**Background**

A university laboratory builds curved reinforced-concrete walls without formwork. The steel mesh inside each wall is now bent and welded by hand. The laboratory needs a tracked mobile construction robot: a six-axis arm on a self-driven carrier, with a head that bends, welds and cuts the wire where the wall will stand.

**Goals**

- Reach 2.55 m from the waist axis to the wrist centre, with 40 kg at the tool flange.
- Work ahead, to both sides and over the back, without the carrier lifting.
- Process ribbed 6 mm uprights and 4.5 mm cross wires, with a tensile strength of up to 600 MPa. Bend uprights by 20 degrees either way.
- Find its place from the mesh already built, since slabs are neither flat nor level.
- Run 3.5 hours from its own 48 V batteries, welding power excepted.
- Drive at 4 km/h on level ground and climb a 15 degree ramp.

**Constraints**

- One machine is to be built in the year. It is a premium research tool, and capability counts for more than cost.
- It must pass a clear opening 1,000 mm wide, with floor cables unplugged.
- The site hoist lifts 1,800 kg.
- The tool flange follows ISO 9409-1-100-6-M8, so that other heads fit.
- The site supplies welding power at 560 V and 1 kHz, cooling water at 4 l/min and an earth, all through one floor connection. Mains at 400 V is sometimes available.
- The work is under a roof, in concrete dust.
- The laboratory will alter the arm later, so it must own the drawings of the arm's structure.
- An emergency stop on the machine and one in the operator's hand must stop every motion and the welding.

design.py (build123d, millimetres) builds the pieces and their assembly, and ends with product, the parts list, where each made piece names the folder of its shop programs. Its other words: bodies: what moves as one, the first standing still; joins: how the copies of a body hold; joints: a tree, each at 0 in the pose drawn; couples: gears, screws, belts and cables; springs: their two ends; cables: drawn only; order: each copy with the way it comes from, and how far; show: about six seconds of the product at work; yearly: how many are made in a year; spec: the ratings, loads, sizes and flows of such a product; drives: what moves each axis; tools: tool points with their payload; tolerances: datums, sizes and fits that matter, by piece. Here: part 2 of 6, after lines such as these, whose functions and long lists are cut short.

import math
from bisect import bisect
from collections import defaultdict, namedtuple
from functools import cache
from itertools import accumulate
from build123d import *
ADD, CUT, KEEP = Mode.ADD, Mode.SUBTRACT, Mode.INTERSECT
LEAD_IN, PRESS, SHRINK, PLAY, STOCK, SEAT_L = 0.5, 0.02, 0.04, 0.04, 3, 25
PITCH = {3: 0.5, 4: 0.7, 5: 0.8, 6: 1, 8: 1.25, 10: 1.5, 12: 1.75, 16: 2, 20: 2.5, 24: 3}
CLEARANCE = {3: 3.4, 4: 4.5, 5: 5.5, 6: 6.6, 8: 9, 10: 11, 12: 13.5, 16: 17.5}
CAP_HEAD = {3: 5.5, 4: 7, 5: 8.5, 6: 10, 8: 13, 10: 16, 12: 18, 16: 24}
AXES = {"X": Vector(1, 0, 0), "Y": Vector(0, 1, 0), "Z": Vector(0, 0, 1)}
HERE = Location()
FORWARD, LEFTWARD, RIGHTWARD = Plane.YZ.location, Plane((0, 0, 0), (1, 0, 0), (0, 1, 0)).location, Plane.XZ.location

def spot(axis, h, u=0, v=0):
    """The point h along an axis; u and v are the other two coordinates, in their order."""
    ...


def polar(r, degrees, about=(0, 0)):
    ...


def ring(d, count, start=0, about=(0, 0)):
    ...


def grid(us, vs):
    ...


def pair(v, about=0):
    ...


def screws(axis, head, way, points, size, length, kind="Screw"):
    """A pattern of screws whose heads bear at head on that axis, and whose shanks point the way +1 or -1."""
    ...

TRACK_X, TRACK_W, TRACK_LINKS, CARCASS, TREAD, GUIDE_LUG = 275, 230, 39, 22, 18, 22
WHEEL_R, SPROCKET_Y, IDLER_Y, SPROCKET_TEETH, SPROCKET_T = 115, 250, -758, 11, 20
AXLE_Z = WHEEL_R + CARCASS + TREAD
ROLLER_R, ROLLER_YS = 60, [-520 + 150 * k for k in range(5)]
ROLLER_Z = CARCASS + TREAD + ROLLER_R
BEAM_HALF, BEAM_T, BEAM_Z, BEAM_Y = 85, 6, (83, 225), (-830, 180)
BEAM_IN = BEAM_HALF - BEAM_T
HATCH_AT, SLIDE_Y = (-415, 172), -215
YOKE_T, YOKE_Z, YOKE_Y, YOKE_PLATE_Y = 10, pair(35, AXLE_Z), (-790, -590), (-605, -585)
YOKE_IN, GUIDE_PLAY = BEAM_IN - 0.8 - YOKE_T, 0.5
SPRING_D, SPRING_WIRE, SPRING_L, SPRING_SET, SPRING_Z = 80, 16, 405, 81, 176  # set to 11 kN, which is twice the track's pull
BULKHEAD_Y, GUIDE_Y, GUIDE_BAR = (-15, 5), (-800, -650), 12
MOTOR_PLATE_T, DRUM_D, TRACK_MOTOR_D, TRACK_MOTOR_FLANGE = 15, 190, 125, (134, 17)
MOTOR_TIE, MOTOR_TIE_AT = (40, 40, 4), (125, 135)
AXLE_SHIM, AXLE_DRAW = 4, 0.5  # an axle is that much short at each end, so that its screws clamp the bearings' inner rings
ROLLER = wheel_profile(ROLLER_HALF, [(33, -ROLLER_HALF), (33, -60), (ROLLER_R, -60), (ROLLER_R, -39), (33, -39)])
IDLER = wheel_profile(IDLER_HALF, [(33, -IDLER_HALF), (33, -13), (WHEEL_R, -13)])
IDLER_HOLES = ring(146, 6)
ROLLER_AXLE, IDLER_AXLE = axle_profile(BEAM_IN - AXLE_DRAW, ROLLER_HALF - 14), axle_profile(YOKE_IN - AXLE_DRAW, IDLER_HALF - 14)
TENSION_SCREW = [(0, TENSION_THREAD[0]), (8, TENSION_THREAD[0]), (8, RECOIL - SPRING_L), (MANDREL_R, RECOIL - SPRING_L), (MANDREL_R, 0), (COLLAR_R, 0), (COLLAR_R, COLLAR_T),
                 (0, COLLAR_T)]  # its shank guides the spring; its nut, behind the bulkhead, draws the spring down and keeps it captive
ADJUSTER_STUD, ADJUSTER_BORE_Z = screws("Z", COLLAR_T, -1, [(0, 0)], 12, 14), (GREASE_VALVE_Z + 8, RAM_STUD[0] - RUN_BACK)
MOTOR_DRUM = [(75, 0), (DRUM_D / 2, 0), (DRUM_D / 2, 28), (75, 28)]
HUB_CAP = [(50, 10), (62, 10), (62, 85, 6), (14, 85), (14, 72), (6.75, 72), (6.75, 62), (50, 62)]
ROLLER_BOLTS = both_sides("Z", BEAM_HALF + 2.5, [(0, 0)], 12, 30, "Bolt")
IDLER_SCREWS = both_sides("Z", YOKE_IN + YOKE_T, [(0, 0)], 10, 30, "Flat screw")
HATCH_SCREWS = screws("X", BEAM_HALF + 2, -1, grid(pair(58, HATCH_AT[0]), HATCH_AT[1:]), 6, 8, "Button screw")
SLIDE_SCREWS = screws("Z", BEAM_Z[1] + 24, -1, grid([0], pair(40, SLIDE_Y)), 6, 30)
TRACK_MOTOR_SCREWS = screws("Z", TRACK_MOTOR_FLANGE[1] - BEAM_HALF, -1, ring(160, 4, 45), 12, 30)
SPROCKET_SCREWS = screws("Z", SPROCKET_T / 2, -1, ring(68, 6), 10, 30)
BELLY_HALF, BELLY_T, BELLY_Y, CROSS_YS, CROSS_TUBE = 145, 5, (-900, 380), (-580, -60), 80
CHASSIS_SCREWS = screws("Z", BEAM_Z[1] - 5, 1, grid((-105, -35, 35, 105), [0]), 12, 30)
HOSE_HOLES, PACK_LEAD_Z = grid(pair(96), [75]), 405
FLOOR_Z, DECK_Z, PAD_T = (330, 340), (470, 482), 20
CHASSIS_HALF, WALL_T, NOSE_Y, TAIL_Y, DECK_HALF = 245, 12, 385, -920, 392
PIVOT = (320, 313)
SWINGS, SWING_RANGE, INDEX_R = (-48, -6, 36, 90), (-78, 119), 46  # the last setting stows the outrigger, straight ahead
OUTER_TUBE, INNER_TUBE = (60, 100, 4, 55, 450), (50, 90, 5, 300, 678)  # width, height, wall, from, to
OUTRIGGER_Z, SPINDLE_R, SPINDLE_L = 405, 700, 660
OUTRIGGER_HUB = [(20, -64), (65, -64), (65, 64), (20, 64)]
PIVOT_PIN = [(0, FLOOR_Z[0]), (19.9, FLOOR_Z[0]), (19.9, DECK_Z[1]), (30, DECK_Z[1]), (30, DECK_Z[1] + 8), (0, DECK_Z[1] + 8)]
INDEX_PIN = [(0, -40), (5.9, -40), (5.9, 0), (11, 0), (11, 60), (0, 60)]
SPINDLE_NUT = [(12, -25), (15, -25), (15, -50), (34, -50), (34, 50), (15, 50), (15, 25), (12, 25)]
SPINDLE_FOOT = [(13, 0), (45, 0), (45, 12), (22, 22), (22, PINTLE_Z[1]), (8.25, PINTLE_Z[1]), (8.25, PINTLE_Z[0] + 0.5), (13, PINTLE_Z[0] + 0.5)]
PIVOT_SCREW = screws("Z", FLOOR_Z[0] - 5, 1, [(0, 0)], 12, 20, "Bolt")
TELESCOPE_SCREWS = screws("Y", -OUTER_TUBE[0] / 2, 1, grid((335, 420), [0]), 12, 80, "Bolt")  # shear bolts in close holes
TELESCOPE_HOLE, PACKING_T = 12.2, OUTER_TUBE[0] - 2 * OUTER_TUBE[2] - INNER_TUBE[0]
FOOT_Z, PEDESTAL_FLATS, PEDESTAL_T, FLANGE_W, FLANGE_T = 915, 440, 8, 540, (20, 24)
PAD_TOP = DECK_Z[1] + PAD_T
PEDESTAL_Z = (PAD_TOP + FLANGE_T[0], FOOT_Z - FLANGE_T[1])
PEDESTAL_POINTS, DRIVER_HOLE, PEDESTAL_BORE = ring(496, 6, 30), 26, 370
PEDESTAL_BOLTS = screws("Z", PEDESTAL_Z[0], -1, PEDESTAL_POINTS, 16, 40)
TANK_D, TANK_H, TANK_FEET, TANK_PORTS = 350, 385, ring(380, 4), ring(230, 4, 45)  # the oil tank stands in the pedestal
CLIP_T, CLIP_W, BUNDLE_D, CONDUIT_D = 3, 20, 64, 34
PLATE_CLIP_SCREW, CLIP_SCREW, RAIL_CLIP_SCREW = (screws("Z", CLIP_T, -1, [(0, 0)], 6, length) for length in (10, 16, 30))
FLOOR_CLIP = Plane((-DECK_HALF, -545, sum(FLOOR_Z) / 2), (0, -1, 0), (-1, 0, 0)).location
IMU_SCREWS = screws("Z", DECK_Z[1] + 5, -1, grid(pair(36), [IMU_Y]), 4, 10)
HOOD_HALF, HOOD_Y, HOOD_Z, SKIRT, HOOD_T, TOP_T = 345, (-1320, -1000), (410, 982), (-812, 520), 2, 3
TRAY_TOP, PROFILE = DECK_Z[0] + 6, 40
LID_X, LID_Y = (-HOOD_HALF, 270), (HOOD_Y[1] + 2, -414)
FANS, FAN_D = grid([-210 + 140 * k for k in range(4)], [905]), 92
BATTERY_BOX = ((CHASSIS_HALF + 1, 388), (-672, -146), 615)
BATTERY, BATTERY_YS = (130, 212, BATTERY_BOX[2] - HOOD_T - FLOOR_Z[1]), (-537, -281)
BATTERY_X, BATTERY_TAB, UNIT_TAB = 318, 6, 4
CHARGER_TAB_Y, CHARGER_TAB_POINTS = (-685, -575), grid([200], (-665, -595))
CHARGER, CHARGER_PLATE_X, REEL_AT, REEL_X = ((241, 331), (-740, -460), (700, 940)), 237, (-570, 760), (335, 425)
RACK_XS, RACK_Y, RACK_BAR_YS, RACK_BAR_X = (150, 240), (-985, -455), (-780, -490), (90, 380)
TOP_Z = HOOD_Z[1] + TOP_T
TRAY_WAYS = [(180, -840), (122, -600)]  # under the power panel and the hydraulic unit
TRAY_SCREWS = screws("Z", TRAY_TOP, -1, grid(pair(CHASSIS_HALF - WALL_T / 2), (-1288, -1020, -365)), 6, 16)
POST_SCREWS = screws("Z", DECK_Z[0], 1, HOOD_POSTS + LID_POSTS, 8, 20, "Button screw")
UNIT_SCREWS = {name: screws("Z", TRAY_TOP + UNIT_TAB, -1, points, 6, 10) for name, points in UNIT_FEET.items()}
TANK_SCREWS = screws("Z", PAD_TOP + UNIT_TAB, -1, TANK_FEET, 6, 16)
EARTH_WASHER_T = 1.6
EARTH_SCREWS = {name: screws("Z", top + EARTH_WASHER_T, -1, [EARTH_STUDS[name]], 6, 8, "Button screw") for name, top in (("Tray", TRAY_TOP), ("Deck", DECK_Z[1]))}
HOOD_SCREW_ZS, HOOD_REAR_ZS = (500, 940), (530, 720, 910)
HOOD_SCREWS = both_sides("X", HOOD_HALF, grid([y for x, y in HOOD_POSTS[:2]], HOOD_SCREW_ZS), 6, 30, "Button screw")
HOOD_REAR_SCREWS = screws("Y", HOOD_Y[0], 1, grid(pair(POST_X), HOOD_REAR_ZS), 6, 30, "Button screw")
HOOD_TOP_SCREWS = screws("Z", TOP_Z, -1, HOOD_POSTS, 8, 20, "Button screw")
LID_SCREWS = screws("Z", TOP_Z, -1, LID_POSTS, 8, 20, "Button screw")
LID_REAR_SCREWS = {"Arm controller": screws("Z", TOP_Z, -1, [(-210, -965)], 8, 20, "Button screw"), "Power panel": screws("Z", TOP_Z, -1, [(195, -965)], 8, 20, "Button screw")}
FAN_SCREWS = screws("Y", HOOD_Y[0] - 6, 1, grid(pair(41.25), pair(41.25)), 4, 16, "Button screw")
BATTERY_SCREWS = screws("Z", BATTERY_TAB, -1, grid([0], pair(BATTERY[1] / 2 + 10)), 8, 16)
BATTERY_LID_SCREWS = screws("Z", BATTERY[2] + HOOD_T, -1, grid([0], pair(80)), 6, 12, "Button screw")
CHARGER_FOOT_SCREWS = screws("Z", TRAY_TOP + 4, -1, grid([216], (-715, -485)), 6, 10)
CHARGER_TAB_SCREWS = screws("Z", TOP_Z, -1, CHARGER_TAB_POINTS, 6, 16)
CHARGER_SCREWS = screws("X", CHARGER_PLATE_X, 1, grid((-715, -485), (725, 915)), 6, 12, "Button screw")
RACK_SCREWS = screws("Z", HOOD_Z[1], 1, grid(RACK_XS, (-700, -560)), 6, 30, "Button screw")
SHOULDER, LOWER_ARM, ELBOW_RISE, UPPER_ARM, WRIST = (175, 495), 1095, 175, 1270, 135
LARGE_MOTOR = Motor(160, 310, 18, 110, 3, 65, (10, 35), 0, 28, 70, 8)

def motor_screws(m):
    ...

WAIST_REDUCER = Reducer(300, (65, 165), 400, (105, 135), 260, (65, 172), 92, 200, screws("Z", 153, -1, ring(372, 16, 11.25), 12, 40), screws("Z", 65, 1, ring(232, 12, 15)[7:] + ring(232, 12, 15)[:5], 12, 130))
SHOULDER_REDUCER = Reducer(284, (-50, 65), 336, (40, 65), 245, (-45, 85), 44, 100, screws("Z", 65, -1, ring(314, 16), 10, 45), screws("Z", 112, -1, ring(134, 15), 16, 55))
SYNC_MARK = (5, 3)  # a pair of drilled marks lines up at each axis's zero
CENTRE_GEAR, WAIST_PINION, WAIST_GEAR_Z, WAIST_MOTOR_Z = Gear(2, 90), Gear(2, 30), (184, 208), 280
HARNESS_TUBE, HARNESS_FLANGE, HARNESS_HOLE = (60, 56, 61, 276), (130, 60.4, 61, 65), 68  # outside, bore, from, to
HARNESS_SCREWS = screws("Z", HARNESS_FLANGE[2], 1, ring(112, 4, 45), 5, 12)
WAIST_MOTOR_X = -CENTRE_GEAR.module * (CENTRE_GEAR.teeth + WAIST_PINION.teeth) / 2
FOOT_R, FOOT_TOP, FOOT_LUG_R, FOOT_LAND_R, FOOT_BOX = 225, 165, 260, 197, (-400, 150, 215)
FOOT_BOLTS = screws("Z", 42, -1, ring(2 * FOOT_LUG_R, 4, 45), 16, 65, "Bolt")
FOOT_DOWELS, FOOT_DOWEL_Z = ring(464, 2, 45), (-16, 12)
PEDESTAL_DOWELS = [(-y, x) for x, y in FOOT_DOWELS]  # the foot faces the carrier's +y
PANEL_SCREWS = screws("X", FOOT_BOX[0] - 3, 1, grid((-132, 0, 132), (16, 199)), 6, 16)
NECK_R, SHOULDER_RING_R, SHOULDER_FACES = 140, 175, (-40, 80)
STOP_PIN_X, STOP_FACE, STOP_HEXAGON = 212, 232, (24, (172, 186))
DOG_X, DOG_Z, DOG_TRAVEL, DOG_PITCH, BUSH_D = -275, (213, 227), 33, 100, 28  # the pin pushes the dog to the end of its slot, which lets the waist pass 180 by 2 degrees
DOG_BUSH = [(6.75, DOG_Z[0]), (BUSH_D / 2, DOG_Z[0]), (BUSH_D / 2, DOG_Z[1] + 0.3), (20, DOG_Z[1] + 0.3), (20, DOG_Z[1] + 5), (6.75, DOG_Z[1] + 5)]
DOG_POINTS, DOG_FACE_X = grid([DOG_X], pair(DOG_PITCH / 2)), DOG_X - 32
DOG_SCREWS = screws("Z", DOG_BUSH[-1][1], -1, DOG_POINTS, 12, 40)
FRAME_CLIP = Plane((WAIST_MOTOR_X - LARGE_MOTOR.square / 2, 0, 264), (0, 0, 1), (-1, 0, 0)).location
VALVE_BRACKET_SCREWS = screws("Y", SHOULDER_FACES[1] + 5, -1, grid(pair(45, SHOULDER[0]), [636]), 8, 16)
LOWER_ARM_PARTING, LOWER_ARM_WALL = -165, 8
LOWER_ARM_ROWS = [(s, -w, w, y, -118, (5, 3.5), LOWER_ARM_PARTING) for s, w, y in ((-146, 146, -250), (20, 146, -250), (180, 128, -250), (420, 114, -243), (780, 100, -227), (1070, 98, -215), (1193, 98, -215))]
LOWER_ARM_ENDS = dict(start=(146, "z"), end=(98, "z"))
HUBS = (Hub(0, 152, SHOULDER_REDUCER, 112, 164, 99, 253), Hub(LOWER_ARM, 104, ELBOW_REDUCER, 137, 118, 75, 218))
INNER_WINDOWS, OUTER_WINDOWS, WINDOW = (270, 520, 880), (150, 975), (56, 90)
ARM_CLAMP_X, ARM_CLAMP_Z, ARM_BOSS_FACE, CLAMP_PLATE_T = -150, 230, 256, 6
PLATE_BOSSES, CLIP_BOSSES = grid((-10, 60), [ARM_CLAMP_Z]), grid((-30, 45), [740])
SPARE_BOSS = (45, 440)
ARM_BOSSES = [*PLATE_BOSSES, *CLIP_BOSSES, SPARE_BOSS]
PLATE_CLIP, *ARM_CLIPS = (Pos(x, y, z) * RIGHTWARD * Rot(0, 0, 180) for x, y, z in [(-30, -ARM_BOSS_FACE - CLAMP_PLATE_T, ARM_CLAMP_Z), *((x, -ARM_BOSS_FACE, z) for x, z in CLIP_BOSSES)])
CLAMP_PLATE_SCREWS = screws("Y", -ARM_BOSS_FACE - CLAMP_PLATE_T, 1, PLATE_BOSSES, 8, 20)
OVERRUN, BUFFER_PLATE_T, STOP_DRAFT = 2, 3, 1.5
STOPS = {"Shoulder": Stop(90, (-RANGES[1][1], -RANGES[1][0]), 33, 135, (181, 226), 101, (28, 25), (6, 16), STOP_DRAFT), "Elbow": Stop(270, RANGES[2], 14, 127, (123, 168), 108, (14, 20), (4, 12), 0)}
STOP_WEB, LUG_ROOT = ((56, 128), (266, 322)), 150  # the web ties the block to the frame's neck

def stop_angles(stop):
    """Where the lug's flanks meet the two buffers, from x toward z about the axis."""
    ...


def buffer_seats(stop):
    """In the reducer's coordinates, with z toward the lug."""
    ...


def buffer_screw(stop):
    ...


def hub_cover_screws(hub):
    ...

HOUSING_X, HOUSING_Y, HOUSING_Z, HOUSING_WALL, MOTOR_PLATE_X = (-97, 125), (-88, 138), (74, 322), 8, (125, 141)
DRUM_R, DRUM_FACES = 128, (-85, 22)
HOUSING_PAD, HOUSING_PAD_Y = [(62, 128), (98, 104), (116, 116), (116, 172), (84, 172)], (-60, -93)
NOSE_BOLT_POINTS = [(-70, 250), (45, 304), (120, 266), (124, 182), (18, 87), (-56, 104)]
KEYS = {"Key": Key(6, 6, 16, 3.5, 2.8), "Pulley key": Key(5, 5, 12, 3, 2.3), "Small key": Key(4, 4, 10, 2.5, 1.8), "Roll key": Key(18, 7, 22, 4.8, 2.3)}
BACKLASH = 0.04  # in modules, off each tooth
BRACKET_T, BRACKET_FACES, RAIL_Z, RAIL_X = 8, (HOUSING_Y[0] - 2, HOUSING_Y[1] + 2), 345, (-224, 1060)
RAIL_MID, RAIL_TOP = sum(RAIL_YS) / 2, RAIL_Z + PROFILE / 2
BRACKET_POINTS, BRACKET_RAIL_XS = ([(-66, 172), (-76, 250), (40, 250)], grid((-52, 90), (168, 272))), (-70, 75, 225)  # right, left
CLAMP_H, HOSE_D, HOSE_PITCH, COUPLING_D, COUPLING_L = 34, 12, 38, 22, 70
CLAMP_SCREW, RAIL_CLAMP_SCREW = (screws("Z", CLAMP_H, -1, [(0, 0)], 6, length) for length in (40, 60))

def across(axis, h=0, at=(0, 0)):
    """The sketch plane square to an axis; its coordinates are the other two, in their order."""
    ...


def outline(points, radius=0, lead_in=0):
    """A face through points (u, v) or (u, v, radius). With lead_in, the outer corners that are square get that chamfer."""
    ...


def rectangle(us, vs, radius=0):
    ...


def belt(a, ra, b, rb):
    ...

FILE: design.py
def wedge(radii, angles, back=0, less=0, about=(0, 0)):
    """A face with straight sides between two radii and two rays. Its flanks stand back from the rays, and it is less all round."""
    flanks = [[polar(back + less, angle + turn, polar(r, angle, about)) for r in (radii[0] + less, radii[1] - less)] for angle, turn in zip(angles, (90, -90))]
    return outline(flanks[0] + flanks[1][::-1], 3)


def prism(axis, span, *faces, mode=ADD):
    """Faces extruded over a span of an axis."""
    extrude([across(axis, span[0]) * f for f in faces], span[1] - span[0], dir=AXES[axis], mode=mode)


def drafted(axis, sections, mode=ADD):
    """A casting's wall through (place, face) sections."""
    loft([across(axis, h) * f for h, f in sections], ruled=True, mode=mode)


def block(xs, ys, zs, radius=0, mode=ADD):
    prism("Z", zs, rectangle(xs, ys, radius), mode=mode)


def rods(axis, span, d, points=((0, 0),), mode=ADD):
    prism(axis, span, *[Face(Wire.make_circle(d / 2, Plane((*p, 0)))) for p in points], mode=mode)


def turned(profile, axis="Z", points=((0, 0),), lead_in=LEAD_IN, mode=ADD):
    """A profile of (radius, place) revolved about an axis through each of the points."""
    radial = AXES["Y" if axis == "X" else "X"]
    for p in points:
        origin = spot(axis, 0, *p)
        revolve(Plane(origin, radial, radial.cross(AXES[axis])) * outline(profile, lead_in=lead_in), Axis(origin, AXES[axis]), mode=mode)


def seat(axis, mouth, floor, d, points=((0, 0),)):
    """A bore with a lead-in at its mouth."""
    way = math.copysign(LEAD_IN, floor - mouth)
    turned([(0, mouth), (d / 2 + LEAD_IN, mouth), (d / 2, mouth + way), (d / 2, floor), (0, floor)], axis, points, 0, CUT)


def folded(axis, span, path, t, r):
    """Sheet of thickness t bent with the inside radius r; the path is one skin, and the sheet lies to its left."""
    path = [Vector(*p) for p in path]
    normals = [Vector(0, 0, 1).cross((b - a).normalized()) for a, b in zip(path, path[1:])]
    inner = [p + (m + n) * (t / (1 + m.dot(n))) for p, m, n in zip(path, normals[:1] + normals, normals + normals[-1:])]
    radii = [(0, 0), *((r + t, r) if m.cross(n).Z > 0 else (r, r + t) for m, n in zip(normals, normals[1:])), (0, 0)]
    skins = [[(p.X, p.Y, radius[k]) for p, radius in zip(skin, radii)] for k, skin in enumerate((path, inner))]
    prism(axis, span, outline(skins[0] + skins[1][::-1]))


def sunk(pattern, d, top, bottom, at):
    with Locations([at * s * Pos(0, 0, (top + bottom) / 2) for s in pattern.spots]):
        Cylinder(d / 2, top - bottom, mode=CUT)


def clear(pattern, depth, counterbore=0, at=HERE):
    """Clearance holes from the heads down to a depth."""
    sunk(pattern, CLEARANCE[pattern.size], 0, -depth, at)
    if counterbore:
        sunk(pattern, CAP_HEAD[pattern.size] + 2, counterbore, 0, at)
    if pattern.kind == "Flat screw":
        r = 1.12 * pattern.size
        with Locations([at * s * Pos(0, 0, -r / 2) for s in pattern.spots]):
            Cone(0, r, r, mode=CUT)


def thread_end(pattern):
    return pattern.length + math.ceil(1.5 * PITCH[pattern.size] + 0.5)


def tap(pattern, grip, through=0, at=HERE):
    """Tapped holes that begin a grip under the heads: blind, or through that much."""
    size, end = pattern.size, grip + through if through else thread_end(pattern)
    sunk(pattern, size, -grip, -end, at)
    if not through:
        sunk(pattern, round(size - PITCH[size] + 0.01, 1), -end, -end - math.ceil(2 * PITCH[size]), at)


def threads(pattern, grip, at=HERE):
    """The same holes, as a bought unit lists them."""
    return [thread(False, pattern.size, (at * s * Pos(0, 0, -grip)).position, (at * s * Pos(0, 0, -thread_end(pattern))).position) for s in pattern.spots]


def thread(male, d, a, b, pitch=0):
    return {"male": male, "d": d, "pitch": pitch or PITCH[d], "from": xyz(a), "to": xyz(b)}


def placed(zone, points):
    """The round faces at these points keep their position within the zone."""
    return {"features": [{"at": xyz(p), "position": zone} for p in points]}


def xyz(v):
    return [round(c, 4) for c in v]


def keyway(d, w, span, depth=KEYS["Key"].way):
    block((0, d / 2 + depth), pair(w / 2), span, mode=CUT)


def key_outline(key, middle=0, less=0):
    return rectangle(pair((key.w - less) / 2), pair(key.length / 2, middle), (key.w - less) / 2)


def keyseat(key, d, middle):
    prism("X", (d / 2 - key.depth, d / 2 + 1), key_outline(key, middle, PRESS), mode=CUT)


def sync_mark(at, axis, way):
    """A shallow drilled mark in a face that looks the way +1 or -1 along an axis."""
    with Locations(Plane(at, z_dir=AXES[axis] * way)):
        Cylinder(SYNC_MARK[0] / 2, 2 * SYNC_MARK[1], mode=CUT)


def hexagon(flats):
    return outline(ring(flats / math.cos(math.pi / 6), 6))


def spanner_flats(flats, span):
    prism("Z", span, rectangle(pair(flats), pair(flats)) - hexagon(flats), mode=CUT)


def tooth_gap(gear, middle):
    """An involute gap of 20 degrees."""
    m, z = gear
    pitch, root, tip = m * z / 2, m * (z / 2 - 1.25), m * (z / 2 + 1) + 0.3
    base, involute = pitch * math.cos(math.radians(20)), lambda a: math.tan(a) - a
    half = lambda r: math.degrees((math.pi / 2 + BACKLASH) / z - involute(math.radians(20)) + involute(math.acos(min(base / r, 1))))
    radii = (root + 0.3 * m, pitch, tip)
    left, right = ([polar(r, middle + side * half(r)) for r in radii] for side in (-1, 1))
    floor = [polar(root, middle + side * (half(radii[0]) - math.degrees(0.22 * m / root))) for side in (-1, 1)]
    lines = [(left[2], right[2]), (right[0], floor[1]), (floor[1], floor[0]), (floor[0], left[0])]
    return Face(Wire([Edge.make_three_point_arc(*left), Edge.make_three_point_arc(*right), *(Edge.make_line(*ends) for ends in lines)]))


def teeth(gear, span):
    """With a tooth on +x."""
    prism("Z", (span[0] - 0.5, span[1] + 0.5), *[tooth_gap(gear, 360 * (k + 0.5) / gear.teeth) for k in range(gear.teeth)], mode=CUT)


def in_mesh(wheel, pinion, toward, wheel_turn=0):
    """How far a pinion that lies toward that angle from its wheel is turned, for their teeth to mesh."""
    return toward + 180 + (180 + (toward - wheel_turn) * wheel.teeth) / pinion.teeth


@cache
def slot_profile():
    """Aluminium profile 40 x 40 with four 8 mm slots, without its core hole."""
    side = [(-20, -20, 3), (-4.1, -20), (-4.1, -16), (-10, -16), (-10, -13.5), (-4.5, -8), (4.5, -8), (10, -13.5), (10, -16), (4.1, -16), (4.1, -20)]
    return outline([(*polar(math.hypot(*p[:2]), math.degrees(math.atan2(p[1], p[0])) + 90 * k), *p[2:]) for k in range(4) for p in side], 0.5)


def profile_bar(axis, span):
    prism(axis, span, slot_profile())
    rods(axis, span, 6.8, mode=CUT)


# ---------------------------------------------------------------- lofted bodies
def section(x, y0, y1, z0, z1, n, mid, slope, side):
    """The outline across X at x: y0 to y1 wide at height mid, z0 to z1 high. n: 2 an ellipse, 3 full, 6 nearly square; (above, below) if they differ. Both halves lean in from mid by slope, the draft."""
    y, half, edges = (y0 + y1) / 2, (y1 - y0) / 2, []
    for high, power in zip((z1 - mid, z0 - mid), n if isinstance(n, tuple) else (n, n)):
        if abs(high) < 1e-6:
            edges.append(Edge.make_line((x, y1, mid), (x, y0, mid)))
            continue
        lean = min(slope * abs(high), 0.6 * half)
        turns = [k * math.pi / 400 for k in range(401)]
        rise = [abs(math.sin(t)) ** (2 / power) if 0 < k < 400 else 0 for k, t in enumerate(turns)]
        fine = [Vector(x, y + (half - lean * r) * math.copysign(abs(math.cos(t)) ** (2 / power), math.cos(t)), mid + high * r) for t, r in zip(turns, rise)]
        run = [0, *accumulate((b - a).length for a, b in zip(fine, fine[1:]))]
        spots = [(bisect(run, s := run[-1] * k / 12) - 1, s) for k in range(1, 12)]
        points = [fine[0], *(fine[i] + (fine[i + 1] - fine[i]) * ((s - run[i]) / (run[i + 1] - run[i])) for i, s in spots), fine[-1]]
        ways = [Vector(0, -lean, way * high).normalized() * (run[-1] / 12) for way in (1, -1)]
        edges.append(Edge.make_spline(points, ways, parameters=list(range(13)), scale=False))
    return Wire([edges[side < 0], Edge.make_line((x, y0, mid), (x, y1, mid))] if side else edges)


def rounded(s, depth, how):
    """Rows that close the end s over depth: a "dome", a barrel about "y" or "z" (which narrows at its tip, for draft), or "flat" with an edge of that radius."""
    x, y0, y1, z0, z1, n, mid = s
    y, out = (y0 + y1) / 2, []
    for f in (0.12, 0.2, 0.3, 0.4, 0.5, 0.6, 0.7, 0.8, 0.87, 0.93, 0.97, 0.99, 1):
        fy, fz = {"dome": (f, f), "y": (1, f), "z": (f, 1 - (1 - f) ** 4 * 1.3), "flat": (1, 1)}[how]
        edge = abs(depth) * (1 - f) * (how == "flat")
        out.append((x + depth * (1 - math.sqrt(1 - f * f)), y + (y0 - y) * fy + edge, y + (y1 - y) * fy - edge, mid + (z0 - mid) * fz + edge, mid + (z1 - mid) * fz - edge, n, mid))
    return out


def even(rows):
    """Rows at even steps, on curves that pass through the given ones and never overshoot them: a loft through uneven sections bulges."""
    flat = [(*r[:5], *(r[5] if isinstance(r[5], tuple) else (r[5], r[5])), r[6]) for r in rows]
    steps = [math.hypot(b[0] - a[0], max(abs(v - u) for u, v in zip(a[1:5], b[1:5]))) for a, b in zip(flat, flat[1:])]
    rates = [[(v - u) / h for u, v in zip(a, b)] for a, b, h in zip(flat, flat[1:], steps)]
    slopes = [rates[0], *([2 * p * q / (p + q) if p * q > 0 else 0 for p, q in zip(a, b)] for a, b in zip(rates, rates[1:])), rates[-1]]
    out, count = [], min(max(round(sum(steps) / 15), 20), 40)
    for i in range(count):
        s, k = i * sum(steps) / (count - 1), 0
        while k < len(steps) - 1 and s > steps[k]:
            s, k = s - steps[k], k + 1
        t, h = s / steps[k], steps[k]
        r = [(1 + 2 * t) * (1 - t) ** 2 * a + t * (1 - t) ** 2 * h * p + t * t * (3 - 2 * t) * b + t * t * (t - 1) * h * q for a, b, p, q in zip(flat[k], flat[k + 1], slopes[k], slopes[k + 1])]
        out.append((*r[:5], (r[5], r[6]), r[7]))
    return out


def laid(rows, wall, start, end, past):
    rows = [(*r[:5], r[5] if len(r) > 5 else 2.5, r[6] if len(r) > 6 else (r[3] + r[4]) / 2) for r in rows]
    if wall:
        slope = lambda k, i: (rows[min(k + 1, len(rows) - 1)][i] - rows[max(k - 1, 0)][i]) / (rows[min(k + 1, len(rows) - 1)][0] - rows[max(k - 1, 0)][0])
        rows = [(r[0], *(r[i] + wall * math.hypot(1, slope(k, i)) * (1 if i % 2 else -1) for i in range(1, 5)), *r[5:]) for k, r in enumerate(rows)]
    for way, how in ((1, start), (-1, end)):
        first, rest = (rows[0], rows[1:]) if way > 0 else (rows[-1], rows[-2::-1])
        first = (first[0] + way * (wall if how else -past * bool(wall)), *first[1:])
        rows = ((rounded(first, way * max(how[0] - wall, 1), how[1]) if how else [first]) + rest)[::way]
    return even(rows)


def body(rows, wall=0.0, start=None, end=None, side=0, past=1.0, draft=1.5, at=Plane.XY):
    """A smooth solid along X through rows (x, y0, y1, z0, z1, n, mid); n and mid may be left off; mid = z0 (a flat bottom) is for solid bodies with square or dome ends only.
    start, end: (depth, "dome", "y", "z" or "flat") closes that end inside the first or last x, round or with an edge radius, and the next row lies further in than depth; None cuts it square and leaves it open.
    With wall: the room inside, which runs past an open end. side: 1 or -1 gives only what lies above or below mid; a room then reaches 1 past it, so that a half shell is the one less the other. at: where X, Y and Z lie."""
    rows = [(*r[:6], r[6] - side * bool(wall)) for r in laid(rows, wall, start, end, past)]
    near = [(rows[max(k - 1, 0)], rows[min(k + 1, len(rows) - 1)]) for k in range(len(rows))]
    steep = [min(math.hypot(1, max(abs(b[1] - a[1]), abs(b[2] - a[2])) / (b[0] - a[0])), 4) for a, b in near]
    return Solid.make_loft([at * section(*r, math.tan(math.radians(draft)) * s, side) for r, s in zip(rows, steep)])


# ---------------------------------------------------------------- tracks
def wheel_at(y, z):
    """A wheel's place in its track unit: its z points outward, its x forward."""
    return Pos(0, y, z) * FORWARD


def make_track_beam():
    low, top = BEAM_Z
    rear, front = BEAM_Y
    with BuildPart() as part:
        folded("Y", BEAM_Y, [(BEAM_HALF, low), (BEAM_HALF, top), (-BEAM_HALF, top), (-BEAM_HALF, low)], BEAM_T, 8)
        prism("X", pair(100), outline([(rear, low, 58), (front, low), (front, top), (-625, top), (-625, top - 20, 4), (rear, top - 20, 58)]), mode=KEEP)
        prism("Z", (top - 10, top), rectangle(pair(45), (100, 220), 6), mode=CUT)
        prism("X", pair(100), rectangle(pair(45, HATCH_AT[0]), pair(22, HATCH_AT[1]), 8), mode=CUT)
        for y in ROLLER_YS:
            clear(ROLLER_BOLTS, 10, at=wheel_at(y, ROLLER_Z))
        for side in (HERE, Pos(0, 2 * HATCH_AT[0], 0) * Rot(0, 0, 180)):
            tap(HATCH_SCREWS, 2, BEAM_T, side)
        tap(SLIDE_SCREWS, 24, BEAM_T)
    return part.part


def make_hatch():
    with BuildPart() as part:
        prism("X", (BEAM_HALF, BEAM_HALF + 2), rectangle(pair(70, HATCH_AT[0]), pair(30, HATCH_AT[1] - 2), 6))
        clear(HATCH_SCREWS, 2)
    return part.part


def make_track_slide():
    top = AXLE_Z + WHEEL_R - 0.5
    with BuildPart() as part:
        prism("X", pair(12.5), outline([(SLIDE_Y - 70, BEAM_Z[1]), (SLIDE_Y + 70, BEAM_Z[1]), (SLIDE_Y + 70, top, 15), (SLIDE_Y - 70, top, 15)]))
        clear(SLIDE_SCREWS, 24, 25)
    return part.part


def make_yoke_guide():
    with BuildPart() as part:
        block(pair(GUIDE_BAR / 2), GUIDE_Y, pair(GUIDE_BAR / 2))
    return part.part


def saddle(half, shoulders):
    """A plate across the beam, which hangs down between the rollers' flanges."""
    right = [(30, SPRING_Z - 37), (38, ROLLER_Z + ROLLER_R), (half, ROLLER_Z + ROLLER_R), *shoulders]
    return outline(mirrored(right))


def make_bulkhead():
    with BuildPart() as part:
        prism("Y", BULKHEAD_Y, saddle(BEAM_IN, [(BEAM_IN, BEAM_Z[1] - BEAM_T, 9)]))
        rods("Y", BULKHEAD_Y, 17, [(0, SPRING_Z)], CUT)
    return part.part


def make_yoke():
    with BuildPart() as part:
        prism("Y", YOKE_PLATE_Y, saddle(YOKE_IN, [(YOKE_IN, YOKE_Z[1]), (64, YOKE_Z[1]), (44, SPRING_Z + SPRING_D / 2)]))
        rods("Y", YOKE_PLATE_Y, 17, [(0, SPRING_Z)], CUT)
    return part.part


def make_yoke_leg():
    with BuildPart() as part:
        block((YOKE_IN, YOKE_IN + YOKE_T), YOKE_Y, YOKE_Z)
        clear(IDLER_SCREWS._replace(spots=IDLER_SCREWS.spots[:1]), YOKE_T, at=wheel_at(IDLER_Y, AXLE_Z))
    return part.part


def make_track_spring():
    return make_tube(SPRING_D, SPRING_D - 2 * SPRING_WIRE, 0, SPRING_L)


def make_tension_screw():
    with BuildPart() as part:
        turned(TENSION_SCREW)
        tap(ADJUSTER_STUD, 0)
    return part.part


def make_roller():
    return make_turned(ROLLER)


def make_motor_drum():
    return make_turned(MOTOR_DRUM)


def make_hub_cap():
    return make_turned(HUB_CAP)


def make_idler():
    with BuildPart() as part:
        turned(IDLER)
        rods("Z", pair(14), 46, IDLER_HOLES, CUT)
    return part.part


def make_axle(profile, pattern, grip):
    with BuildPart() as part:
        turned(profile)
        tap(pattern, grip)
    return part.part


def make_roller_axle():
    return make_axle(ROLLER_AXLE, ROLLER_BOLTS, BEAM_T + 2.5 + AXLE_DRAW)


def make_idler_axle():
    return make_axle(IDLER_AXLE, IDLER_SCREWS, YOKE_T + AXLE_DRAW)


def make_track_motor_plate():
    span = (-BEAM_HALF - MOTOR_PLATE_T, -BEAM_HALF)
    with BuildPart() as part:
        rods("Z", span, DRUM_D + 14)
        block((CROSS_YS[1] + CROSS_TUBE / 2 - SPROCKET_Y, 0), pair(40), span)
        rods("Z", span, TRACK_MOTOR_D + 0.4, mode=CUT)
        tap(TRACK_MOTOR_SCREWS, TRACK_MOTOR_FLANGE[1], MOTOR_PLATE_T)
    return part.part


def make_sprocket():
    step = 360 / SPROCKET_TEETH
    tooth = [(WHEEL_R, -8.5, 0), (WHEEL_R + 19, -3, 4), (WHEEL_R + 19, 3, 4), (WHEEL_R, 8.5, 0)]
    with BuildPart() as part:
        rods("Z", pair(SPROCKET_T / 2), 2 * WHEEL_R)
        prism("Z", pair(SPROCKET_T / 2), *[outline([(*polar(r, a - 90 + step * k), corner) for r, a, corner in tooth]) for k in range(SPROCKET_TEETH)])
        rods("Z", pair(SPROCKET_T / 2), 40.4, mode=CUT)
        clear(SPROCKET_SCREWS, SPROCKET_T)
    return part.part


# ---------------------------------------------------------------- chassis
def make_belly():
    top, low = FLOOR_Z[0], BEAM_Z[1]
    with BuildPart() as part:
        folded("Y", BELLY_Y, [(-BELLY_HALF, top), (-BELLY_HALF, low), (BELLY_HALF, low), (BELLY_HALF, top)], BELLY_T, 6)
        rods("Z", (low, low + BELLY_T), 56, HOSE_HOLES, CUT)
        for y in CROSS_YS:
            clear(CHASSIS_SCREWS, 10, at=Pos(0, y, 0))
    return part.part


def make_screw_strip():
    low = BEAM_Z[1] + BELLY_T
    with BuildPart() as part:
        block(pair(128), pair(22), (low, low + 20), 4)
        tap(CHASSIS_SCREWS, 10, 20)
    return part.part


def make_belly_end():
    top, low = FLOOR_Z[0], BEAM_Z[1]
    lugs = [(x + u, z, r) for x in pair(105) for u, z, r in ((-16, low, 0), (-16, low - 42, 14), (16, low - 42, 14), (16, low, 0))]
    with BuildPart() as part:
        prism("Y", (0, BELLY_T), outline([(-BELLY_HALF, top), (-BELLY_HALF, low, 11), *lugs, (BELLY_HALF, low, 11), (BELLY_HALF, top)]))
        rods("Y", (0, BELLY_T), 14, grid(pair(105), [low - 24]), CUT)  # lashing eyes
    return part.part


def box_tube(axis, span, w, h, wall):
    prism(axis, span, rectangle(pair(w / 2), pair(h / 2), 2 * wall))
    prism(axis, span, rectangle(pair(w / 2 - wall), pair(h / 2 - wall), wall), mode=CUT)


def make_cross_tube():
    with BuildPart() as part:
        box_tube("X", pair(TRACK_X - BEAM_HALF), CROSS_TUBE, CROSS_TUBE, 5)
        clear(CHASSIS_SCREWS, 5, CROSS_TUBE, Pos(0, 0, CROSS_TUBE / 2 - BEAM_Z[1]))
    return part.part


def make_motor_tie():
    with BuildPart() as part:
        box_tube("X", pair(TRACK_X - BEAM_HALF - MOTOR_PLATE_T), *MOTOR_TIE)
    return part.part


def mirrored(right):
    return right + [(-p[0], *p[1:]) for p in reversed(right)]


def battery_at(x, y):
    return Pos(x, y, FLOOR_Z[1])


def make_chassis_floor():
    ear = DECK_HALF - PIVOT[0]
    with BuildPart() as part:
        prism("Z", FLOOR_Z, outline(mirrored([(CHASSIS_HALF + 8, TAIL_Y, 10), (CHASSIS_HALF + 8, -685, 10), (DECK_HALF, -685, 10), (DECK_HALF, NOSE_Y, ear)])))
        rods("Z", FLOOR_Z, 40.4, grid(pair(PIVOT[0]), PIVOT[1:]), CUT)
        prism("Z", FLOOR_Z, rectangle(pair(110), (-830, -400), 30), rectangle(pair(110), (-240, 280), 30), mode=CUT)
        for x, y in grid(pair(BATTERY_X), BATTERY_YS):
            tap(BATTERY_SCREWS, BATTERY_TAB, FLOOR_Z[1] - FLOOR_Z[0], battery_at(x, y))
        tap(CLIP_SCREW, CLIP_T, at=FLOOR_CLIP)
    return part.part


def make_side_wall():
    low, top = FLOOR_Z[1], DECK_Z[0]
    front, rear = NOSE_Y - WALL_T, HOOD_Y[0] + 14
    with BuildPart() as part:
        prism("X", pair(WALL_T / 2), outline([(front, low), (front, top), (rear, top), (rear, HOOD_Z[0] + 8), (TAIL_Y - 60, HOOD_Z[0] + 8, 30), (TAIL_Y + 8, low)]))
        rods("X", pair(WALL_T / 2), 50, grid(BATTERY_YS, [PACK_LEAD_Z]), CUT)  # battery leads
        tap(TRAY_SCREWS._replace(spots=TRAY_SCREWS.spots[:3]), 6, at=Pos(CHASSIS_HALF - WALL_T / 2, 0, 0))
    return part.part


def make_front_wall():
    with BuildPart() as part:
        block(pair(CHASSIS_HALF), (NOSE_Y - WALL_T, NOSE_Y), (FLOOR_Z[1], DECK_Z[0]))
    return part.part


def make_cross_wall():
    with BuildPart() as part:
        block(pair(CHASSIS_HALF - WALL_T), pair(WALL_T / 2), (FLOOR_Z[1], DECK_Z[0]))
        prism("Y", pair(WALL_T / 2), rectangle(pair(150), pair(35, OUTRIGGER_Z), 30), mode=CUT)
    return part.part


def index_holes(side):
    """The pin drops through the deck into the hub, in one of four holes."""
    return [(side * x, y) for x, y in (polar(INDEX_R, swing + 90, PIVOT) for swing in SWINGS)]


def make_deck():
    with BuildPart() as part:
        prism("Z", DECK_Z, outline(mirrored([(CHASSIS_HALF - 3, -340, 10), (CHASSIS_HALF - 3, -140, 10), (DECK_HALF, -140, 10), (DECK_HALF, NOSE_Y, DECK_HALF - PIVOT[0])])))
        rods("Z", DECK_Z, 40.4, grid(pair(PIVOT[0]), PIVOT[1:]), CUT)
        rods("Z", DECK_Z, 12.2, index_holes(1) + index_holes(-1), CUT)
        rods("Z", DECK_Z, 380, mode=CUT)
        rods("Z", DECK_Z, 22, PEDESTAL_POINTS, CUT)
        tap(IMU_SCREWS, 5, DECK_Z[1] - DECK_Z[0])
        tap(EARTH_SCREWS["Deck"], EARTH_WASHER_T, DECK_Z[1] - DECK_Z[0])
    return part.part


def make_pedestal_pad():
    half, span = FLANGE_W / 2 + 8, (DECK_Z[1], PAD_TOP)
    with BuildPart() as part:
        prism("Z", span, outline(mirrored([(CHASSIS_HALF - 12, -half - 8, 20), (CHASSIS_HALF - 12, -135, 20), (half, -105, 20), (half, 190, 20), (CHASSIS_HALF - 5, 240, 20), (CHASSIS_HALF - 5, NOSE_Y - 8, 15)])))
        rods("Z", span, 120, TANK_PORTS, CUT)
        tap(TANK_SCREWS, UNIT_TAB, PAD_T)
        tap(PEDESTAL_BOLTS, FLANGE_T[0], PAD_T)
    return part.part


def make_pedestal_half():
    corners = [polar(PEDESTAL_FLATS / 2 / math.cos(math.pi / 8), 45 * k - 67.5) for k in range(4)]
    with BuildPart() as part:
        folded("Z", PEDESTAL_Z, [(0, -PEDESTAL_FLATS / 2), *corners, (0, PEDESTAL_FLATS / 2)], PEDESTAL_T, 10)
    return part.part


def make_pedestal_base():
    span = (PAD_TOP, PEDESTAL_Z[0])
    with BuildPart() as part:
        prism("Z", span, outline(ring(FLANGE_W / math.cos(math.pi / 8) + 8, 8, 22.5), 30))
        rods("Z", span, 410, mode=CUT)
        clear(PEDESTAL_BOLTS, FLANGE_T[0])
    return part.part


def make_pedestal_top():
    span = (PEDESTAL_Z[1], FOOT_Z)
    with BuildPart() as part:
        block(pair(FLANGE_W / 2), pair(FLANGE_W / 2), span, 190)
        rods("Z", span, PEDESTAL_BORE, mode=CUT)
        rods("Z", span, DRIVER_HOLE, PEDESTAL_POINTS, CUT)  # a straight driver reaches the pedestal's screws
        rods("Z", span, 12, PEDESTAL_DOWELS, CUT)
        tap(FOOT_BOLTS, 42, FLANGE_T[1], Pos(0, 0, FOOT_Z))
    return part.part


# ---------------------------------------------------------------- outriggers (x along the tube from the pivot)
def make_outrigger_hub():
    with BuildPart() as part:
        turned(OUTRIGGER_HUB)
        block((OUTER_TUBE[3], 70), pair(50), pair(70), mode=CUT)
        rods("Z", (26, 64), 12.2, grid([0], pair(INDEX_R)), CUT)
    return part.part


def make_outer_tube():
    with BuildPart() as part:
        box_tube("X", OUTER_TUBE[3:], *OUTER_TUBE[:3])
        sunk(TELESCOPE_SCREWS, TELESCOPE_HOLE, 0, -OUTER_TUBE[0], HERE)
    return part.part


INNER_TUBE_AT = Pos(0, INNER_TUBE[0] / 2 - OUTER_TUBE[0] / 2 + OUTER_TUBE[2], 0)


def make_inner_tube():
    with BuildPart() as part:
        box_tube("X", INNER_TUBE[3:], *INNER_TUBE[:3])
        sunk(TELESCOPE_SCREWS, TELESCOPE_HOLE, 0, -OUTER_TUBE[0], HERE)
    return part.part


def make_tube_packing():
    """Fills the gap between the two tubes under their bolts."""
    wall = OUTER_TUBE[0] / 2 - OUTER_TUBE[2]
    with BuildPart() as part:
        prism("Y", (wall - PACKING_T, wall), rectangle((INNER_TUBE[3] + 10, OUTER_TUBE[4] - 5), pair(32), 4))
        clear(TELESCOPE_SCREWS, OUTER_TUBE[0])
    return part.part


def make_spindle_nut():
    with BuildPart() as part:
        turned(SPINDLE_NUT)
        block((-40, INNER_TUBE[4] - SPINDLE_R), pair(40), pair(60), mode=CUT)
    return part.part


def make_spindle_foot():
    return make_turned(SPINDLE_FOOT)


def make_pin_cap():
    return make_tube(56, CLEARANCE[12], 0, 5)


def make_index_pin():
    return make_turned(INDEX_PIN)


def make_pivot_pin():
    return make_axle(PIVOT_PIN, PIVOT_SCREW, 5)


# ---------------------------------------------------------------- equipment frame and covers
def make_tray():
    span, half = (DECK_Z[0], TRAY_TOP), HOOD_HALF - HOOD_T - 1
    with BuildPart() as part:
        prism("Z", span, outline(mirrored([(half, HOOD_Y[0] + HOOD_T + 1, 4), (half, -680, 6), (CHASSIS_HALF + 0.5, -680, 6), (CHASSIS_HALF + 0.5, -345, 6)])))
        prism("Z", span, *[rectangle(pair(45, x), pair(55, y), 20) for x, y in TRAY_WAYS], mode=CUT)
        for pattern in (TRAY_SCREWS, POST_SCREWS):
            clear(pattern, 6)
        for pattern in UNIT_SCREWS.values():
            tap(pattern, UNIT_TAB, 6)
        tap(CHARGER_FOOT_SCREWS, 4, 6)
        tap(EARTH_SCREWS["Tray"], EARTH_WASHER_T, 6)
    return part.part


POST_L = HOOD_Z[1] - TRAY_TOP

def make_post():
    with BuildPart() as part:
        profile_bar("Z", (0, POST_L))
        for span in ((0, 20), (POST_L - 20, POST_L)):
            rods("Z", span, 8, mode=CUT)
        rods("X", pair(9), 6, [(0, z - TRAY_TOP) for z in HOOD_SCREW_ZS], CUT)
        rods("Y", pair(9), 6, [(0, z - TRAY_TOP) for z in HOOD_REAR_ZS], CUT)
    return part.part


def make_hood():
    (rear, front), (low, top) = HOOD_Y, HOOD_Z
    with BuildPart() as part:
        folded("Z", HOOD_Z, [(-HOOD_HALF, SKIRT[0]), (-HOOD_HALF, rear), (HOOD_HALF, rear), (HOOD_HALF, SKIRT[0])], HOOD_T, 2)
        prism("X", pair(400), rectangle((front, SKIRT[0] + 20), (SKIRT[1], top + 20), 4), mode=CUT)
        rods("Y", (rear, rear + HOOD_T), FAN_D - 6, FANS, CUT)
        clear(HOOD_SCREWS, HOOD_T)
        clear(HOOD_REAR_SCREWS, HOOD_T)
        for x, z in FANS:
            clear(FAN_SCREWS, 8, at=Pos(x, 0, z))
    return part.part


def make_hood_top():
    with BuildPart() as part:
        block(pair(HOOD_HALF), HOOD_Y, (HOOD_Z[1], TOP_Z), 4)
        clear(HOOD_TOP_SCREWS, TOP_T)
    return part.part


def make_lid():
    with BuildPart() as part:
        block(LID_X, LID_Y, (HOOD_Z[1], TOP_Z), 4)
        block(pair(35, -285), pair(35, -530), (HOOD_Z[1], TOP_Z), 4, CUT)
        for pattern in (LID_SCREWS, RACK_SCREWS, CHARGER_TAB_SCREWS, *LID_REAR_SCREWS.values()):
            clear(pattern, TOP_T)
    return part.part


def make_rack_rail():
    with BuildPart() as part:
        profile_bar("Y", RACK_Y)
        rods("Z", pair(9), 6, [(0, y) for y in (*RACK_BAR_YS, *{s.position.Y for s in RACK_SCREWS.spots})], CUT)
    return part.part


def make_rack_bar():
    with BuildPart() as part:
        profile_bar("X", RACK_BAR_X)
        rods("Z", pair(20), CLEARANCE[6], grid(RACK_XS, [0]), CUT)
    return part.part


def make_battery_cover():
    (inner, outer), (rear, front), top = BATTERY_BOX
    half, low, bend = (front - rear) / 2, FLOOR_Z[1] + 1, 2 * HOOD_T + 1
    with BuildPart() as part:
        folded("Z", (low, top - bend), [(inner, -half), (outer, -half), (outer, half), (inner, half)], HOOD_T, 2)
        folded("Y", pair(half - bend), [(outer, low), (outer, top), (inner, top)], HOOD_T, 2)
        for y in BATTERY_YS:
            clear(BATTERY_LID_SCREWS, HOOD_T, at=battery_at(BATTERY_X, y - (rear + front) / 2))
    return part.part


def make_charger_bracket():
    """It stands on the tray, and its tab is screwed under the lid."""
    x, (rear, front), (a, b), top = CHARGER_PLATE_X + 4, CHARGER[1], CHARGER_TAB_Y, HOOD_Z[1]
    with BuildPart() as part:
        folded("Y", CHARGER[1], [(205, TRAY_TOP), (x, TRAY_TOP), (x, top), (185, top)], 4, 5)
        prism("X", (180, x), *[rectangle(ys, (CHARGER[2][1], top + 10), 5) for ys in ((rear - 10, a), (b, front + 10))], mode=CUT)
        prism("X", (x - 4, x), rectangle(pair(60, sum(CHARGER[1]) / 2), (540, 670), 20), mode=CUT)
        clear(CHARGER_FOOT_SCREWS, 4)
        clear(CHARGER_SCREWS, 4)
        clear(CHARGER_TAB_SCREWS, TOP_T + 4)
    return part.part


# ---------------------------------------------------------------- the arm's castings: each has an outside and a room, with stock on the faces that are machined
WAIST_MOTOR_AT = Pos(WAIST_MOTOR_X, 0, WAIST_MOTOR_Z) * Rot(180, 0, 0)
SHOULDER_AT = Pos(SHOULDER[0], 0, SHOULDER[1]) * RIGHTWARD
SHOULDER_MOTOR_AT, ELBOW_MOTOR_AT = SHOULDER_AT * Pos(0, 0, -SHOULDER_FACES[1]), RIGHTWARD * Pos(0, 0, -DRUM_FACES[1])
SIDEWAYS = Plane((0, 0, 0), (1, 0, 0), (0, -1, 0))


@cache
def foot_outside():
    back, half, top = FOOT_BOX
    with BuildPart() as part:
        turned([(0, -STOCK), (FOOT_R, -STOCK), (FOOT_R - 5, 142, 8), (196, FOOT_TOP + STOCK), (0, FOOT_TOP + STOCK)], lead_in=0)
        drafted("Z", [(-STOCK, rectangle((back, -150), pair(half + 2), 3)), (130, rectangle((back, -150), pair(half - 0.5), 3))])
        drafted("Z", [(130, rectangle((back, -228), pair(half - 0.5), 3)), (top, rectangle((back, -240), pair(half - 2), 3))])
        for angle in range(45, 360, 90):
            drafted("Z", [(z, belt(polar(190, angle), r + 12, polar(FOOT_LUG_R - 4, angle), r)) for z, r in ((-STOCK, 41), (42 + STOCK, 39))])
            for side in pair(29):
                drafted("Z", [(z, Rot(0, 0, angle) * rectangle((190, reach), pair(t, side), 3)) for z, reach, t in ((40, 276, 7), (150, 208, 5))])
    return part.part


@cache
def foot_room():
    (back, half, top), shoulder = FOOT_BOX, WAIST_REDUCER.flange[1]
    with BuildPart() as part:
        turned([(0, -30), (215, -30), (215, 25), (208, shoulder + 3, 4), (199, shoulder + 3), (FOOT_LAND_R - 3, shoulder - STOCK), (150 - STOCK, shoulder - STOCK), (150 - STOCK, FOOT_TOP + 30), (0, FOOT_TOP + 30)], lead_in=0)
        prism("X", (back + 22, -252), rectangle(pair(half - 14), (12, top - 12), 12))
        prism("X", (back - 40, back + 22), rectangle(pair(half - 24), (28, top - 28), 12))
        prism("X", (-260, -120), rectangle(pair(half - 40), (12, 110), 12))
        rods("Z", (top - 34, top), 30, DOG_POINTS, CUT)
    return part.part


def make_arm_foot():
    with BuildPart() as part:
        add(foot_outside())
        add(foot_room(), mode=CUT)
        block(pair(500), pair(500), (-10, 0), mode=CUT)
        rods("Z", (FOOT_TOP, FOOT_TOP + 10), 430, mode=CUT)
        rods("Z", (120, WAIST_REDUCER.flange[1]), 2 * FOOT_LAND_R, mode=CUT)
        seat("Z", WAIST_REDUCER.flange[1], FOOT_TOP, WAIST_REDUCER.body_d)
        clear(WAIST_REDUCER.case_screws, 18, 15)
        clear(FOOT_BOLTS, 42)
        sunk(FOOT_BOLTS, 36, 5, 0, HERE)
        tap(PANEL_SCREWS, 3)
        rods("Z", (0, FOOT_DOWEL_Z[1] + 2), 12, FOOT_DOWELS, CUT)
        block((DOG_FACE_X, -220), pair(200), (DOG_Z[0], 230), mode=CUT)
        tap(DOG_SCREWS, DOG_BUSH[-1][1] - DOG_Z[0])
        sync_mark((190, 0, FOOT_TOP), "Z", 1)  # under the stop pin
    return part.part


def frame_cheek(grow):
    return belt(SHOULDER, SHOULDER_RING_R + grow, (125, 305), 76 + grow)


def frame_stop():
    stop = STOPS["Shoulder"]
    top, slope = stop.level + stop.buffer[0] / 2, math.tan(math.radians(stop.draft))
    rows = [(-h, (h - stop.level) * slope) for h in (0, top)]
    with BuildPart() as part:
        drafted("Y", [(y, wedge(stop.radii, stop_angles(stop), stop.buffer[1], less, SHOULDER)) for y, less in rows])
        drafted("Y", [(y, rectangle(*[(a + less, b - less) for a, b in STOP_WEB], 3)) for y, less in rows])
        turned([(0, 0), *((stop.radii[0] + less, y) for y, less in rows), (0, -top)], "Y", [SHOULDER], 0, CUT)
    return part.part


@cache
def frame_outside():
    right, left = SHOULDER_FACES
    bottom, top = WAIST_REDUCER.output[1] - STOCK, WAIST_MOTOR_Z + STOCK
    with BuildPart() as neck:
        prism("Z", (bottom - 5, top), belt((0, 0), NECK_R, (WAIST_MOTOR_X, 0), 84))
        prism("X", pair(300), outline([(-150, bottom), (0, bottom - 2.6), (150, bottom), (150, top - 10.6), (0, top - 8), (-150, top - 10.6)]), mode=KEEP)
    with BuildPart() as part:
        drafted("Y", [(right - STOCK, frame_cheek(0)), (0, frame_cheek(1.5)), (left + STOCK, frame_cheek(-1.5))])
        add(neck.part)
        drafted("Y", [(y, rectangle(pair(82 + more, WAIST_MOTOR_X), (top - 34 - more, top + more), 2.5)) for y, more in ((-82, 0), (0, 1.5), (82, 0))])
        turned([(0, STOP_FACE - STOCK - 1), (28, STOP_FACE - STOCK), (28, 330), (0, 330)], "Z", [(STOP_PIN_X - 8, 0)], 0)
        add(frame_stop())
    return part.part


@cache
def frame_room():
    right, left = SHOULDER_FACES
    with BuildPart() as part:
        turned([(0, right - 40), (139, right - 40), (139, right + SEAT_L), (146, right + SEAT_L + 7), (146, 56, 10), (52, 56), (52, left + 40), (0, left + 40)], "Y", [SHOULDER], 0)
        turned([(0, 140), (97, 140), (97, 258, 12), (HARNESS_HOLE / 2, 258), (HARNESS_HOLE / 2, 310), (0, 310)], lead_in=0)
        rods("Z", (WAIST_GEAR_Z[0] - 4, 310), 74, [(WAIST_MOTOR_X, 0)])
        prism("Y", (-22, left + 40), outline([(88, 285), (150, 285), (150, 330), (88, 350)], 16))
    return part.part


def make_turning_frame():
    right, left = SHOULDER_FACES
    with BuildPart() as part:
        add(frame_outside())
        add(frame_room(), mode=CUT)
        block(pair(400), pair(400), (160, WAIST_REDUCER.output[1]), mode=CUT)
        block((-300, -36), pair(200), (WAIST_MOTOR_Z, 300), mode=CUT)
        rods("Y", (right - 10, right), 2 * SHOULDER_RING_R + 6, [SHOULDER], CUT)
        rods("Y", (left, left + 10), 2 * SHOULDER_RING_R + 6, [SHOULDER], CUT)
        rods("Z", (220, STOP_FACE), 40, [(STOP_PIN_X, 0)], CUT)
        seat("Z", WAIST_REDUCER.output[1], 180, WAIST_REDUCER.pilot)
        seat("Z", WAIST_MOTOR_Z, WAIST_MOTOR_Z - 5, LARGE_MOTOR.spigot, [(WAIST_MOTOR_X, 0)])
        seat("Y", right, right + SEAT_L + 7, SHOULDER_REDUCER.body_d, [SHOULDER])
        seat("Y", left, 50, LARGE_MOTOR.spigot, [SHOULDER])
        tap(WAIST_REDUCER.output_screws, 107)
        tap(SHOULDER_REDUCER.case_screws, 25, at=SHOULDER_AT)
        tap(motor_screws(LARGE_MOTOR), LARGE_MOTOR.flange, at=WAIST_MOTOR_AT)
        tap(motor_screws(LARGE_MOTOR), LARGE_MOTOR.flange, 24, SHOULDER_MOTOR_AT)
        tap(VALVE_BRACKET_SCREWS, 5)
        tap(screws("Z", STOP_FACE, 1, [(STOP_PIN_X, 0)], 16, 20), 0)
        block((-220, FRAME_CLIP.position.X), pair(100), (FRAME_CLIP.position.Z - 14, 300), mode=CUT)
        tap(CLIP_SCREW, CLIP_T, at=FRAME_CLIP)
        for at in buffer_seats(STOPS["Shoulder"]):
            tap(buffer_screw(STOPS["Shoulder"]), BUFFER_PLATE_T, at=SHOULDER_AT * at)
        sync_mark((SHOULDER[0] + SHOULDER_RING_R, right + 10, SHOULDER[1]), "X", 1)
    return part.part


def make_harness_tube():
    """Keeps the harness off the waist's spinning input."""
    return make_tube(*HARNESS_TUBE)


def make_harness_flange():
    d, bore, *span = HARNESS_FLANGE
    with BuildPart() as part:
        rods("Z", span, d)
        rods("Z", span, bore, mode=CUT)
        clear(HARNESS_SCREWS, span[1] - span[0])
    return part.part


ALONG_LOWER_ARM = Plane((0, 0, 0), (0, 0, 1), (0, 1, 0))


@cache
def lower_arm_outside():
    with BuildPart() as part:
        add(body(LOWER_ARM_ROWS, at=ALONG_LOWER_ARM, **LOWER_ARM_ENDS))
        for hub in HUBS:
            inner, outer = STOCK - hub.reducer.output[1], -hub.face - STOCK
            turned([(0, inner), (hub.r - 3, inner), (hub.r, LOWER_ARM_PARTING), (hub.r - 2, outer + 26, 24), (hub.cover_r + 3, outer + 6), (hub.cover_r + 1, outer), (0, outer)], "Y", [(0, hub.z)], 0)
        turned([(0, -200), (19, -200), (16, -ARM_BOSS_FACE - STOCK), (0, -ARM_BOSS_FACE - STOCK)], "Y", ARM_BOSSES, 0)
        for hub, stop in zip(HUBS, STOPS.values()):
            rows = [(-h, (stop.level - h) * math.tan(math.radians(STOP_DRAFT))) for h in (LUG_ROOT, stop.level - stop.buffer[0] / 2)]
            drafted("Y", [(y, wedge((stop.lug_from, stop.radii[1]), pair(stop.lug_half, stop.toward), 0, less, (0, hub.z))) for y, less in rows])
    return part.part


@cache
def lower_arm_room():
    with BuildPart() as part:
        add(body(LOWER_ARM_ROWS, LOWER_ARM_WALL, at=ALONG_LOWER_ARM, **LOWER_ARM_ENDS))
        rods("Y", (-260, -218), 30, PLATE_BOSSES, CUT)
        for hub in HUBS:
            floor, mouth = -hub.floor - STOCK, hub.mouth / 2 - STOCK
            rods("Y", (floor, -80), 2 * hub.r - 50, [(0, hub.z)], CUT)
            rods("Y", (-hub.face - 5, 20 - hub.face), 2 * hub.cover_r, [(0, hub.z)], CUT)
            rods("Y", (-hub.face - 30, floor), 2 * mouth, [(0, hub.z)])
            rods("Y", (floor - 30, floor), hub.mouth + 8, [(0, hub.z)])
            rods("Y", (floor, -60), hub.reducer.pilot - 2 * STOCK, [(0, hub.z)])
        prism("Y", (-150, -85), *[rectangle(pair(WINDOW[0] / 2), pair(WINDOW[1] / 2, z), WINDOW[0] / 2) for z in INNER_WINDOWS])
        prism("Y", (-280, -185), *[rectangle(pair(WINDOW[1] / 2 + 4), pair(19, z), 19) for z in OUTER_WINDOWS])
    return part.part


def make_lower_arm():
    with BuildPart() as part:
        add(lower_arm_outside())
        add(lower_arm_room(), mode=CUT)
        rods("Y", (-270, -ARM_BOSS_FACE), 40, ARM_BOSSES, CUT)
        for hub in HUBS:
            at, centre, inner = Pos(0, 0, hub.z) * RIGHTWARD, [(0, hub.z)], -hub.reducer.output[1]
            rods("Y", (inner, inner + 10), 2 * hub.r + 10, centre, CUT)
            rods("Y", (-hub.face - 10, -hub.face), 2 * hub.cover_r + 10, centre, CUT)
            seat("Y", -hub.face, -hub.floor - 20, hub.mouth, centre)
            rods("Y", (-hub.floor - 10, -hub.floor), hub.mouth - 4, centre, CUT)
            seat("Y", inner, -hub.floor, hub.reducer.pilot, centre)
            clear(hub.reducer.output_screws, hub.floor + inner, at=at)
            tap(hub_cover_screws(hub), 5, at=at * Pos(0, 0, hub.face))
            sync_mark((hub.r - 2, inner - 10, hub.z), "X", 1)
        tap(CLAMP_PLATE_SCREWS, CLAMP_PLATE_T)
        for x, z in (*CLIP_BOSSES, SPARE_BOSS):
            tap(CLIP_SCREW, CLIP_T, at=Pos(x, -ARM_BOSS_FACE, z) * RIGHTWARD)
    return part.part


ARM_CLAMP_AT = Pos(ARM_CLAMP_X, -ARM_BOSS_FACE - CLAMP_PLATE_T, ARM_CLAMP_Z) * RIGHTWARD


def make_clamp_plate():
    with BuildPart() as part:
        prism("Y", (-ARM_BOSS_FACE - CLAMP_PLATE_T, -ARM_BOSS_FACE), rectangle((ARM_CLAMP_X - 40, 80), pair(18, ARM_CLAMP_Z), 6))
        clear(CLAMP_PLATE_SCREWS, CLAMP_PLATE_T)
        tap(CLAMP_SCREW, CLAMP_H, CLAMP_PLATE_T, ARM_CLAMP_AT)
        tap(PLATE_CLIP_SCREW, CLIP_T, CLAMP_PLATE_T, PLATE_CLIP)
    return part.part


def housing_rows(x0, x1):
    """The housing's section, laid so that it parts across y."""
    return [(x, *HOUSING_Z, -HOUSING_Y[1], -HOUSING_Y[0], 6, -RAIL_MID) for x in (x0, x1)]


def wall_bosses(r, flare=2):
    """Bosses or grooves round the nose's screws, which run out through the wall."""
    middle = (RAIL_MID, sum(HOUSING_Z) / 2)
    return [belt(p, r, polar(30, math.degrees(math.atan2(p[1] - middle[1], p[0] - middle[0])), p), r + flare) for p in NOSE_BOLT_POINTS]


def elbow_drum(grow=0, mode=ADD):
    right, left = DRUM_FACES[0] - STOCK - grow, DRUM_FACES[1] + STOCK + grow
    turned([(0, right), (DRUM_R - 2 + grow, right), (DRUM_R + 1 + grow, left), (0, left)], "Y", lead_in=0, mode=mode)


@cache
def housing_outside():
    with BuildPart() as part:
        add(body(housing_rows(HOUSING_X[0], HOUSING_X[1] + STOCK), at=SIDEWAYS))
        elbow_drum()
        drafted("Y", [(y, outline(HOUSING_PAD, 8).scale(size, about=(92, 140, 0))) for y, size in zip(HOUSING_PAD_Y, (1.06, 0.94))])
        for face, way, points in zip(BRACKET_FACES, (-1, 1), BRACKET_POINTS):
            turned([(0, face - 14 * way), (16, face - 14 * way), (14, face + STOCK * way), (0, face + STOCK * way)], "Y", points, 0)
    return part.part
